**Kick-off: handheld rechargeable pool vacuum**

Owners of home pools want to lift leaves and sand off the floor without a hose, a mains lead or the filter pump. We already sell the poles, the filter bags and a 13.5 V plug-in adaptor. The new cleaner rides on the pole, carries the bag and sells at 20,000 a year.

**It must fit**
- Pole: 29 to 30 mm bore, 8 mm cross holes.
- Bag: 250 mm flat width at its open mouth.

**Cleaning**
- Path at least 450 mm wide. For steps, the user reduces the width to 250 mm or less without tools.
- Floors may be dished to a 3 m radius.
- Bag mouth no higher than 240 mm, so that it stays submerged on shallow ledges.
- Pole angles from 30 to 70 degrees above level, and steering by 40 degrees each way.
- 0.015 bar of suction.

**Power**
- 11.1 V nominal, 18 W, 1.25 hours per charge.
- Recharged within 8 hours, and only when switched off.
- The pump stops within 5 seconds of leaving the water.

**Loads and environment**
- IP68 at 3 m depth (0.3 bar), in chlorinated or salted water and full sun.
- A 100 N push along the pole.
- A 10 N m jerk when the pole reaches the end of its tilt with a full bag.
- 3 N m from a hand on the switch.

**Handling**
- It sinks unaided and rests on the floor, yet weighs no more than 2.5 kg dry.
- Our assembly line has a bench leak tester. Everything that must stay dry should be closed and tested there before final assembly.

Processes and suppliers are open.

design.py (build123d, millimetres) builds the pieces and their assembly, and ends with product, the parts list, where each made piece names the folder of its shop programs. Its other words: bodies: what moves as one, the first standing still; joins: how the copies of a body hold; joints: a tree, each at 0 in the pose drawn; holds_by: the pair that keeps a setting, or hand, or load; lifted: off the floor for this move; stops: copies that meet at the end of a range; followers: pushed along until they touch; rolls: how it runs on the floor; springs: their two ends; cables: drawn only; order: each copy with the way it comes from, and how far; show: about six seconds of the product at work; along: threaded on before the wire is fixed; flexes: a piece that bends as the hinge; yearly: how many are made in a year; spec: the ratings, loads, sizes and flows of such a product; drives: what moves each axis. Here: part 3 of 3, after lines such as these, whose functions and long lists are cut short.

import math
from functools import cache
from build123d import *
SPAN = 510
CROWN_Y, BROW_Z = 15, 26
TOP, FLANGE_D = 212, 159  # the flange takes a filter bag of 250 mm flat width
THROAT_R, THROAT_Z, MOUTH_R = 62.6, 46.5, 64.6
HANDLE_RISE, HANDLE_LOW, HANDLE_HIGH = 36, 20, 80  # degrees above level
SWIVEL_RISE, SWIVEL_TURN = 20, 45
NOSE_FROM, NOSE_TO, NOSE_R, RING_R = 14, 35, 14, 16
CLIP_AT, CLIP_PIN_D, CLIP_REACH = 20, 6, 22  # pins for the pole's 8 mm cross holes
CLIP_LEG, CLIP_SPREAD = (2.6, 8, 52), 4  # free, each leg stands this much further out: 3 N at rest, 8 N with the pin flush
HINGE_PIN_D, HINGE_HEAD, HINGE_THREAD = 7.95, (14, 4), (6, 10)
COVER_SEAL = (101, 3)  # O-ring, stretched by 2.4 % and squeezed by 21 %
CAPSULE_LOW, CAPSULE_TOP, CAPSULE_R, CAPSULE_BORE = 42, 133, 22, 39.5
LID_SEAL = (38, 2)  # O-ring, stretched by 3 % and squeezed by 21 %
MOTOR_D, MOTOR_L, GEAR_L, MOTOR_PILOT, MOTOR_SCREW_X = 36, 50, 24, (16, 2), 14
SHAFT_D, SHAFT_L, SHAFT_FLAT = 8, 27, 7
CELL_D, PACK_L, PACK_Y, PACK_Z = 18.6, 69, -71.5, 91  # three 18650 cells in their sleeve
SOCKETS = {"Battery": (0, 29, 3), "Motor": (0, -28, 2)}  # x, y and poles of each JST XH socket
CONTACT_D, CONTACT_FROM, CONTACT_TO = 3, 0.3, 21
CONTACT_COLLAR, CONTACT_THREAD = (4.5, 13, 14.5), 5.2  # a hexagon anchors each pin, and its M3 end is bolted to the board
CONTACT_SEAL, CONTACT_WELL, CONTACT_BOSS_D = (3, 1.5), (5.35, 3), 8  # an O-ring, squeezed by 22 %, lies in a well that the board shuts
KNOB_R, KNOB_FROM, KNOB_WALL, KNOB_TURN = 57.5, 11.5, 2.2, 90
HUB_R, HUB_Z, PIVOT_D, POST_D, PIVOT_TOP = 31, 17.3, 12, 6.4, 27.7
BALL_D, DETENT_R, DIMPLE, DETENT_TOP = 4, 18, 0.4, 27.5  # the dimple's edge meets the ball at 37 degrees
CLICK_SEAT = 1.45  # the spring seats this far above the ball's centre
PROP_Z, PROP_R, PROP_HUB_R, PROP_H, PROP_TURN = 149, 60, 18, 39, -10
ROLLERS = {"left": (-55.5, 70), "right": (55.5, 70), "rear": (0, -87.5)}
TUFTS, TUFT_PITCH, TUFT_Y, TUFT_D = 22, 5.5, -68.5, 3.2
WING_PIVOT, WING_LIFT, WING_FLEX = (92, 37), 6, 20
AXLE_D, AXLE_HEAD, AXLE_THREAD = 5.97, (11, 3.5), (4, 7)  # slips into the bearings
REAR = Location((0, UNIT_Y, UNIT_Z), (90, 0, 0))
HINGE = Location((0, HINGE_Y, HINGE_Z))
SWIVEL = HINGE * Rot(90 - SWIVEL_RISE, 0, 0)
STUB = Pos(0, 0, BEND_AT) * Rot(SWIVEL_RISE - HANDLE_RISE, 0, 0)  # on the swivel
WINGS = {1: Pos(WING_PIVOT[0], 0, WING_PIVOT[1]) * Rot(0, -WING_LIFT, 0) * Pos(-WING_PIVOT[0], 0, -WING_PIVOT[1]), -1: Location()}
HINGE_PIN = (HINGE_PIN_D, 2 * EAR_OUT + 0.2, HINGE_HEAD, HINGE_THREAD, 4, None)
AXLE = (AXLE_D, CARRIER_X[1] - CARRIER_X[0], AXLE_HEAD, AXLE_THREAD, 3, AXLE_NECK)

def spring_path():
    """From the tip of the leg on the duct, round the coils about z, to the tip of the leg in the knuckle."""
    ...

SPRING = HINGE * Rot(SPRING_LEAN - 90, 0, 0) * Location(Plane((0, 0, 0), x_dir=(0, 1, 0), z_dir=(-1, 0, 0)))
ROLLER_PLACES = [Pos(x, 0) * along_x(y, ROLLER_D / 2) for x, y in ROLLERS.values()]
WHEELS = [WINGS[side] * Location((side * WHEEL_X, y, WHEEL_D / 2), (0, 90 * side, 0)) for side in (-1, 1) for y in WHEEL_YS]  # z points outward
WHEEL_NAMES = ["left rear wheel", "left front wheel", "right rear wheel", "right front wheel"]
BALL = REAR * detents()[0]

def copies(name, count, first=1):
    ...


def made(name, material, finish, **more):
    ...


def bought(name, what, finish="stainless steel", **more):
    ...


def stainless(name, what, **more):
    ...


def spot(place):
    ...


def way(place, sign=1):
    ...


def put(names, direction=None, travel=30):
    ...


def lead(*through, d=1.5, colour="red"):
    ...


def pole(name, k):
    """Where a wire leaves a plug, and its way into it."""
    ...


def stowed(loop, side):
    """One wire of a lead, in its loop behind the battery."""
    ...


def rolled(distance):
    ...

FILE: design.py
def wheel_steps(k):
    n, out = k + 1, way(WHEELS[k])
    inward = way(WHEELS[k], -1)
    return [{"group": f"wheel {n}", "steps": [put(f"Wheel-{n}"), put([f"Bearing outer ring-{2 * n - 1}", f"Bearing inner ring-{2 * n - 1}"], inward, 15),
                                              put([f"Bearing outer ring-{2 * n}", f"Bearing inner ring-{2 * n}"], out, 15)]},
            put(f"@wheel {n}", way(WINGS[-1 if k < 2 else 1], -1), 45), put(f"Axle-{n}", out, 45),
            put(f"Axle washer-{n}", inward, 10), put(f"Axle nut-{n}", inward, 10), put(f"Axle cap-{n}", out, 10)]


def wing_steps(side, name, n):
    up = way(WINGS[side])
    return [{"group": name, "steps": [put(f"{name.capitalize()}-1"), put(f"Weight-{n}", up), put(f"Weight cover-{n}", up),
                                      *wheel_steps(2 * n - 2), *wheel_steps(2 * n - 1)]}, put(f"@{name}", [side, 0, 0], 40)]


WHITE, BLUE, SMOKED = "white plastic", "#45b1e8 plastic", "#66625f plastic"
UP, DOWN, BACK, AHEAD, LEFT, RIGHT = [0, 0, 1], [0, 0, -1], [0, -1, 0], [0, 1, 0], [-1, 0, 0], [1, 0, 0]
GEARMOTOR = "geared DC motor 36 mm, 12 V 18 W, 5.2:1, 1000 rpm"
TERMINAL_Z = CAPSULE_TOP - GEAR_L - MOTOR_L - 4
WHEEL_BEARING = "stainless ball bearing S626-2RS, 6 x 19 x 6, 316 rings and balls, rubber seals"
CONTACT_THREADS = [{"male": True, "d": CONTACT_D, "pitch": 0.5, "from": [0, 0, CONTACT_THREAD], "to": [0, 0, CONTACT_FROM]}]
# Slack with which the cover is laid aside and the motor is lifted out of its capsule
MOTOR_LOOP = [(10, -97, 51, RIGHT), (38, -98, 82, UP), (24, -98, 108, LEFT), (9, -98, 92, DOWN), (1, -98, 70, DOWN)]
BATTERY_LOOP = [(-20, -98, 127, LEFT), (-31, -98, 113, DOWN), (-16, -98, 100, RIGHT), (-1, -98, 108, UP)]

product = {
    "name": "Cordless pool vacuum",
    "yearly": 20000,
    "pieces": {
        **made("Body", "ASA", WHITE), **made("Front frame", "ASA", WHITE), **made("Brush plate", "ASA", WHITE),
        **made("Roller", "acetal (POM)", "grey plastic"), **made("Power housing", "PC", SMOKED), **made("Capsule lid", "PC", SMOKED),
        **made("Pod cap", "PP", BLUE), **made("Pod cowl", "ASA", WHITE), **made("Propeller", "PP-GF30", BLUE),
        **made("Battery pad", "foam", "black foam"), **made("Battery strap", "ABS", "black plastic"), **made("Rear cover", "PC", SMOKED),
        **made("Charging pin", "brass C260", "nickel", threads=CONTACT_THREADS),
        **made("Water probe", "stainless steel 316", "stainless steel", threads=CONTACT_THREADS),
        **made("Control board", "FR4", "green plastic"), **made("Knob", "ASA", BLUE), **made("Knob hub", "ASA", BLUE),
        **made("Click spring", "stainless steel 304", "stainless steel"), **made("Knuckle", "zinc", "chrome"), **made("Handle", "zinc", "chrome"),
        **made("Hinge bush", "acetal (POM)", WHITE), **made("Swivel bush", "acetal (POM)", "black plastic"),
        **made("Handle spring", "stainless spring steel 301", "stainless steel", flexible=True),
        **made("Hinge pin", "stainless steel 316", "stainless steel",
               threads=[{"male": True, "d": HINGE_THREAD[0], "pitch": 1, "from": [0, 0, -HINGE_PIN[1] - 1], "to": [0, 0, -HINGE_PIN[1] - HINGE_THREAD[1]]}]),
        **made("Left wing", "TPU", BLUE), **made("Right wing", "TPU", BLUE), **made("Weight", "stainless steel 304", "stainless steel"),
        **made("Weight cover", "TPU", BLUE), **made("Wheel", "acetal (POM)", WHITE), **made("Axle cap", "TPU", BLUE),
        **made("Axle", "stainless steel 316", "stainless steel",
               threads=[{"male": True, "d": AXLE_THREAD[0], "pitch": 0.7, "from": [0, 0, -AXLE[1] - 0.7], "to": [0, 0, -AXLE[1] - AXLE_THREAD[1]]}]),
        **bought("Tuft", "brush tuft of nylon filament, 12.5 long", WHITE, material="PA6", grams=0.1),
        **bought("V-clip", f"pool pole V-clip, acetal, pins {CLIP_PIN_D}, {2 * (CLIP_REACH + CLIP_SPREAD)} over the pins when free", BLUE,
                 material="acetal (POM)", grams=4.5, flexible=True),
        **bought("Pin sleeve", "insulating sleeve with collar, acetal, 4 x 6 x 28", "grey plastic", material="acetal (POM)", grams=0.7),
        **bought("Leg sleeve", "PTFE sleeving 1.5 x 2.5, 11 long", WHITE, material="PTFE", grams=0.1),
        **stainless("Roller pin", "ISO2338 4x55"), **stainless("Swivel pin", "grooved pin ISO 8745, 4 x 28, A4", grams=2.8),
        **bought("Gearmotor", GEARMOTOR, "zinc steel", material="steel", grams=270,
                 threads=[{"male": False, "d": 3, "pitch": 0.5, "from": [x, 0, 0], "to": [x, 0, -8]} for x in (-MOTOR_SCREW_X, MOTOR_SCREW_X)]),
        **stainless("Output shaft", GEARMOTOR, grams=24,
                    threads=[{"male": False, "d": 3, "pitch": 0.5, "from": [0, 0, SHAFT_L], "to": [0, 0, SHAFT_L - 10]}]),
        **bought("Shaft seal", "rotary shaft lip seal 8x14x4 NBR", "black rubber", material="rubber NBR", grams=0.8),
        # the two large rings are drawn stretched onto their spigots
        **bought("Lid O-ring", "ORING {}x{}".format(*LID_SEAL), "black rubber"), **bought("Cover O-ring", "ORING {}x{}".format(*COVER_SEAL), "black rubber"),
        **bought("Pin O-ring", "ORING {}x{}".format(*CONTACT_SEAL), "black rubber"),
        **bought("Breather", "self-adhesive vent, ePTFE membrane on a PET backing, 11 across, watertight to 1 bar", "black plastic", material="PET", grams=0.1),
        **bought("Battery", "Li-ion battery pack 3S1P 18650, 11.1 V 2200 mAh, with protection board and thermistor",
                 "#2f6fb5 plastic", material="lithium-ion cells", grams=150),
        **bought("Battery socket", "JST XH connector B3B-XH-A, 3 poles 3 A", WHITE, material="PA6", grams=0.4),
        **bought("Battery plug", "JST XH plug XHP-3, keyed, 3 poles 3 A", WHITE, material="PA6", grams=0.3),
        **bought("Motor socket", "JST XH connector B2B-XH-A, 2 poles 3 A", WHITE, material="PA6", grams=0.3),
        **bought("Motor plug", "JST XH plug XHP-2, keyed, 2 poles 3 A", WHITE, material="PA6", grams=0.2),
        **bought("Magnet", "MAGNET 10x3", "nickel"), **stainless("Click ball", "BALL 4"),
        **stainless("Bearing inner ring", WHEEL_BEARING, grams=2.5), **stainless("Bearing outer ring", WHEEL_BEARING, finish="black plastic", grams=5.7),
        **stainless("Lid screw", "TAPPING 2.9x13"), **stainless("Strap screw", "TAPPING 2.9x9.5"),
        **stainless("Board screw", "TAPPING 2.9x9.5"), **stainless("Knob screw", "TAPPING 2.9x9.5"),
        **stainless("Cover screw", "TAPPING 3.5x13"), **stainless("Unit screw", "TAPPING 3.5x25"),

        **stainless("Pin washer", "DIN137 M3"), **stainless("Pin nut", "ISO4032 M3"),
        **stainless("Motor screw", "ISO7045 M3x10 with locking patch"), **stainless("Propeller screw", "ISO7045 M3x10 with locking patch"),
        **stainless("Sealing washer", "bonded sealing washer M3, 7.5 x 1, A4 with NBR lip", grams=0.3),
        **stainless("Knob washer", "large washer 3.2 x 12 x 0.8, A4", grams=0.7),
        **stainless("Hinge washer", "ISO7089 M6"), **stainless("Hinge nut", "ISO7040 M6"),
        **stainless("Axle washer", "ISO7089 M4"), **stainless("Axle nut", "ISO10511 M4"),
    },
    "bodies": {
        "frame": ["Body-1"],
        "propeller": ["Propeller-1", "Output shaft-1", "Propeller screw-1"],
        "knob": ["Knob-1", "Knob hub-1", "Magnet-1", "Click spring-1"],
        "click": ["Click ball-1"],
        "knuckle": ["Knuckle-1", "Hinge bush-1", "Hinge bush-2", "Swivel bush-1", "Pin sleeve-1", "Swivel pin-1", "Leg sleeve-1"],
        "handle": ["Handle-1", "V-clip-1"],
        **{name: [f"{name.capitalize()}-1", f"Weight-{n}", f"Weight cover-{n}", *copies("Bearing inner ring", 4, 4 * n - 3),
                  *(copy for part in ("Axle", "Axle cap", "Axle washer", "Axle nut") for copy in copies(part, 2, 2 * n - 1))]
           for n, name in ((1, "left wing"), (2, "right wing"))},
        **{name: [f"Wheel-{n}", *copies("Bearing outer ring", 2, 2 * n - 1)] for n, name in enumerate(WHEEL_NAMES, 1)},
        **{f"{name} roller": [f"Roller-{n}"] for n, name in enumerate(ROLLERS, 1)},
    },
    "joins": [
        ["Front frame-1", "Body-1", "snap"], ["Brush plate-1", "Body-1", "snap"], ["Left wing-1", "Body-1", "snap"], ["Right wing-1", "Body-1", "snap"],
        ["Pod cap-1", "Pod cowl-1", "snap"], ["Pod cowl-1", "Capsule lid-1", "press"],  # the fit centres the cowl, the cap's hooks hold it down
        *([name, "Brush plate-1", "press"] for name in copies("Tuft", TUFTS)),  # each is folded round an anchor wire that bites into its hole
        *([name, "Capsule lid-1", "press"] for name in copies("Shaft seal", 2)),
        *([name, "Rear cover-1", "overmould"] for name in copies("Charging pin", 2) + copies("Water probe", 2)),
        *([f"{name} socket-1", "Control board-1", "solder"] for name in SOCKETS),
        *([f"{name} plug-1", f"{name} socket-1", "press"] for name in SOCKETS),  # held by the connector's own friction lock
        ["Battery pad-1", "Battery strap-1", "glue"], *([name, "Battery-1", "glue"] for name in copies("Battery pad", 2, 2)),
        ["Breather-1", "Rear cover-1", "glue"], ["Knob-1", "Knob hub-1", "weld"], ["Magnet-1", "Knob hub-1", "glue"],
        # the ears and the handle's shoulder shut the bushes in; their fit only holds them for assembly
        *([name, "Knuckle-1", "press"] for name in ("Hinge bush-1", "Hinge bush-2", "Swivel bush-1", "Pin sleeve-1")),
        ["Swivel pin-1", "Pin sleeve-1", "press"], ["V-clip-1", "Handle-1", "snap"],
        ["Weight cover-1", "Left wing-1", "weld"], ["Weight cover-2", "Right wing-1", "weld"],  # on a hot plate
        *([f"Axle cap-{n}", f"Axle-{n}", "snap"] for n in range(1, 5)),
        *([f"Bearing outer ring-{n}", f"Wheel-{(n + 1) // 2}", "press"] for n in range(1, 9)),
    ],
    "joints": [
        {"name": "propeller", "type": "hinge", "on": "frame", "moves": "propeller", "at": [0, 0, PROP_Z], "axis": UP},
        {"name": "knob", "type": "hinge", "on": "frame", "moves": "knob", "at": spot(REAR * Pos(0, 0, HUB_Z)),
         "axis": AHEAD, "range": [0, KNOB_TURN], "holds_by": ["Click ball-1", "Rear cover-1"]},
        {"name": "click", "type": "slide", "on": "knob", "moves": "click", "at": spot(BALL), "axis": BACK, "range": [0, DIMPLE + 0.2]},
        # the spring presses the handle down to its low stop; in use the pole holds it up
        {"name": "handle hinge", "type": "hinge", "on": "frame", "moves": "knuckle", "at": spot(HINGE),
         "axis": LEFT, "range": [HANDLE_LOW - HANDLE_RISE, HANDLE_HIGH - HANDLE_RISE], "holds_by": "posed"},
        {"name": "handle swivel", "type": "hinge", "on": "knuckle", "moves": "handle", "at": spot(SWIVEL * Pos(0, 0, NOSE_TO)),
         "axis": way(SWIVEL), "range": [-SWIVEL_TURN, SWIVEL_TURN], "holds_by": "hand"},
        # a wing bends along its whole length, and downward only over a step's edge or when lifted
        *({"name": name, "type": "hinge", "on": "frame", "moves": name, "at": [side * WING_PIVOT[0], CROWN_Y, WING_PIVOT[1]],
           "axis": [0, -side, 0], "range": [-WING_FLEX - lift, WING_FLEX - lift], "flexes": f"{name.capitalize()}-1", "lifted": True}
          for name, side, lift in (("left wing", -1, 0), ("right wing", 1, WING_LIFT))),
        *({"name": name, "type": "hinge", "on": name.split()[0] + " wing", "moves": name, "at": spot(place), "axis": way(place)}
          for name, place in zip(WHEEL_NAMES, WHEELS)),
        *({"name": f"{name} roller", "type": "hinge", "on": "frame", "moves": f"{name} roller", "at": spot(place), "axis": RIGHT}
          for name, place in zip(ROLLERS, ROLLER_PLACES)),
    ],
    "stops": [
        *({"joint": "knob", "at": at, "between": ["Knob hub-1", "Rear cover-1"]} for at in (0, KNOB_TURN)),
        *({"joint": "handle hinge", "at": at - HANDLE_RISE, "between": ["Knuckle-1", "Body-1"]} for at in (HANDLE_LOW, HANDLE_HIGH)),
        *({"joint": "handle swivel", "at": at, "between": ["Handle-1", "Pin sleeve-1"]} for at in (-SWIVEL_TURN, SWIVEL_TURN)),
    ],
    "followers": [{"joint": "click", "between": ["Click ball-1", "Rear cover-1"], "toward": -1}],
    "springs": [
        {"copy": "Click spring-1", "from": ["knob", spot(REAR * Pos(DETENT_R, 0, DETENT_TOP))], "to": ["click", spot(BALL * Pos(0, 0, CLICK_SEAT))]},
        {"copy": "Handle spring-1", "from": ["frame", spot(SPRING * Pos(spring_path()[0] @ 0))], "to": ["knuckle", spot(SPRING * Pos(spring_path()[2] @ 1))]},
    ],
    "drives": [{"joint": "propeller", "by": ["Gearmotor-1", "Output shaft-1"], "rated": 0.12, "peak": 0.25, "speed": 6000, "brake": False}],
    "rolls": {"along": AHEAD, "wheels": [*([f"{name} roller", f"Roller-{n}"] for n, name in enumerate(ROLLERS, 1)),
                                         *([name, f"Wheel-{n}"] for n, name in enumerate(WHEEL_NAMES[:2], 1))]},
    # Battery rail: the pack, 11.1 V, through the three-pole battery lead and a 3 A resettable fuse; 1.6 A running, cut off at 3 A on a jam.
    # Motor: from the battery rail through the two-pole motor lead in the arm, switched by a MOSFET with a shunt; no brake or encoder.
    # Logic rail: 5 V, 15 mA, from the battery rail through the reed switch that the knob's magnet closes and 100 ohms, which keep the inrush to 0.13 A;
    # at off the MOSFET's gate is pulled down and the motor stops.
    # Water probes: bolted to the board, each behind a capacitor; water between them pulls the controller's pulse low, and an open joint reads dry.
    # Charging pins: bolted to the board; 13.5 V from the plug-in adaptor, through a blocking diode to the board's charger, 0.45 A up to 12.60 V.
    # Thermistor: through the battery lead's white wire to the charger, which works from 0 to 45 C, with the knob off, and has a lamp of its own.
    "cables": [
        *(lead([[side * 11.6, -1, TERMINAL_Z], [-side * 0.5, -1, 0]], [[side * 3, -22, TERMINAL_Z + 0.5], BACK], [[side * 1.25, -62, TERMINAL_Z - 1.5], BACK],
               [[side * 1.25, -84, TERMINAL_Z - 4], BACK], *stowed(MOTOR_LOOP, side), pole("Motor", k), colour=colour)
          for k, (side, colour) in enumerate(((-1, "red"), (1, "black")))),
        *(lead([[-5, PACK_Y - CELL_D + 1.5, PACK_Z + PACK_L / 2 - 1.5 - 2 * k], [-0.5, -1, 0]], *stowed(BATTERY_LOOP, 2 - 2 * k), pole("Battery", k), colour=colour)
          for k, colour in enumerate(("red", "white", "black"))),
    ],
    # The power unit is wired and shut on the bench, and leak-tested through its breather, before it goes into the body.
    "order": [
        put("Body-1"),
        {"group": "power unit", "steps": [
            put("Power housing-1"),
            {"group": "drive", "steps": [put("Capsule lid-1"), put("Shaft seal-1", UP), put("Shaft seal-2", UP),
                                         put("Lid O-ring-1", DOWN), put(["Gearmotor-1", "Output shaft-1"], DOWN, 40),
                                         put(copies("Sealing washer", 2), UP), put(copies("Motor screw", 2), UP)]},
            put("@drive", UP, 90), put(copies("Lid screw", 2), UP),
            {"group": "pack", "steps": [put("Battery-1"), put("Battery pad-2", DOWN), put("Battery pad-3", UP)]}, put("@pack", BACK, 50),
            {"group": "strap", "steps": [put("Battery strap-1"), put("Battery pad-1", AHEAD)]}, put("@strap", BACK, 50), put(copies("Strap screw", 2), BACK, 50),
            {"group": "cover", "steps": [
                put(copies("Charging pin", 2) + copies("Water probe", 2)), put("Rear cover-1", BACK), put("Breather-1", BACK),
                {"group": "hub", "steps": [put("Knob hub-1"), put("Magnet-1", BACK)]}, put("@hub", BACK), put("Knob washer-1", BACK), put("Knob screw-1", BACK),
                put("Click ball-1", BACK), put("Click spring-1", BACK), put("Knob-1", BACK), put(copies("Pin O-ring", 4), AHEAD),
                {"group": "board", "steps": [put("Control board-1"), put([f"{name} socket-1" for name in SOCKETS], AHEAD)]},
                put("@board", AHEAD), put(copies("Board screw", 4), AHEAD), put(copies("Pin washer", 4), AHEAD), put(copies("Pin nut", 4), AHEAD),
                put("Cover O-ring-1", AHEAD), put([f"{name} plug-1" for name in SOCKETS], AHEAD)]},  # the plugs go in with the cover held beside the chamber
            put("@cover", BACK), put(copies("Cover screw", 3), BACK)]},
        put("@power unit", BACK, 150), put(copies("Unit screw", 2), BACK, 40),
        put("Pod cowl-1", UP, 160), put("Pod cap-1", DOWN, 85), put("Propeller-1", UP, 70), put("Propeller screw-1", UP, 70),
        *(step for n in (1, 2, 3) for step in ({"group": f"roller {n}", "steps": [put(f"Roller-{n}"), put(f"Roller pin-{n}", RIGHT, 55)]}, put(f"@roller {n}", DOWN))),
        put("Front frame-1", DOWN),
        {"group": "brush", "steps": [put("Brush plate-1"), put(copies("Tuft", TUFTS), DOWN, 10)]}, put("@brush", DOWN),
        {"group": "handle", "steps": [
            put("Knuckle-1"), {"group": "spring", "steps": [put("Handle spring-1"), put("Leg sleeve-1", way(SWIVEL), 15)]}, put("@spring", way(SWIVEL, -1), 40),
            put("Hinge bush-1", LEFT), put("Hinge bush-2", RIGHT), put("Swivel bush-1", way(SWIVEL)), put("Handle-1", way(SWIVEL)),
            put("Pin sleeve-1", RIGHT, 40), put("Swivel pin-1", RIGHT, 40), put("V-clip-1", way(SWIVEL * STUB * Rot(90, 0, 0)))]},
        put("@handle", BACK, 50), put("Hinge pin-1", LEFT, 90), put("Hinge washer-1", RIGHT), put("Hinge nut-1", RIGHT),
        *wing_steps(-1, "left wing", 1), *wing_steps(1, "right wing", 2),
    ],
    "show": [
        {"move": {"right wing": -WING_LIFT, "knob": KNOB_TURN}, "seconds": 1},
        {"move": {**rolled(250), "propeller": 1440, "handle hinge": -10}, "seconds": 1.5},
        {"move": {**rolled(350), "propeller": 2400, "handle swivel": 40, "handle hinge": 15, "left wing": 12}, "seconds": 1},
        {"move": {**rolled(150), "propeller": 3360, "handle swivel": -40, "handle hinge": 40, "left wing": 0, "right wing": 6}, "seconds": 1},
        {"move": {**rolled(0), "propeller": 4320, "handle swivel": 0, "handle hinge": 0, "right wing": 0}, "seconds": 1},
        {"move": {"knob": 0}, "seconds": 0.6},
    ],
    # The loads are a push on the pole, a jerk with a full bag at the hinge's stop, a hand on the knob, and water 3 m deep.
    "spec": {"grams": 2100, "size": [SPAN, None, None], "volts": 11.1, "watts": 18, "ip": 68, "run_hours": 1.25,
             "loads": [{"on": "Handle-1", "newtons": 100, "way": way(SWIVEL * STUB, -1), "at": spot(SWIVEL * STUB * Pos(0, 0, CLIP_AT))},
                       {"joint": "handle hinge", "newton_metres": 10}, {"joint": "knob", "newton_metres": 3}, {"in": "Power housing-1", "bar": 0.3}],
             "flows": [{"of": "water", "bar": 0.015, "in": [48, 0, THROAT_Z], "out": [0, 0, TOP - 5], "bore": 20}]},
}
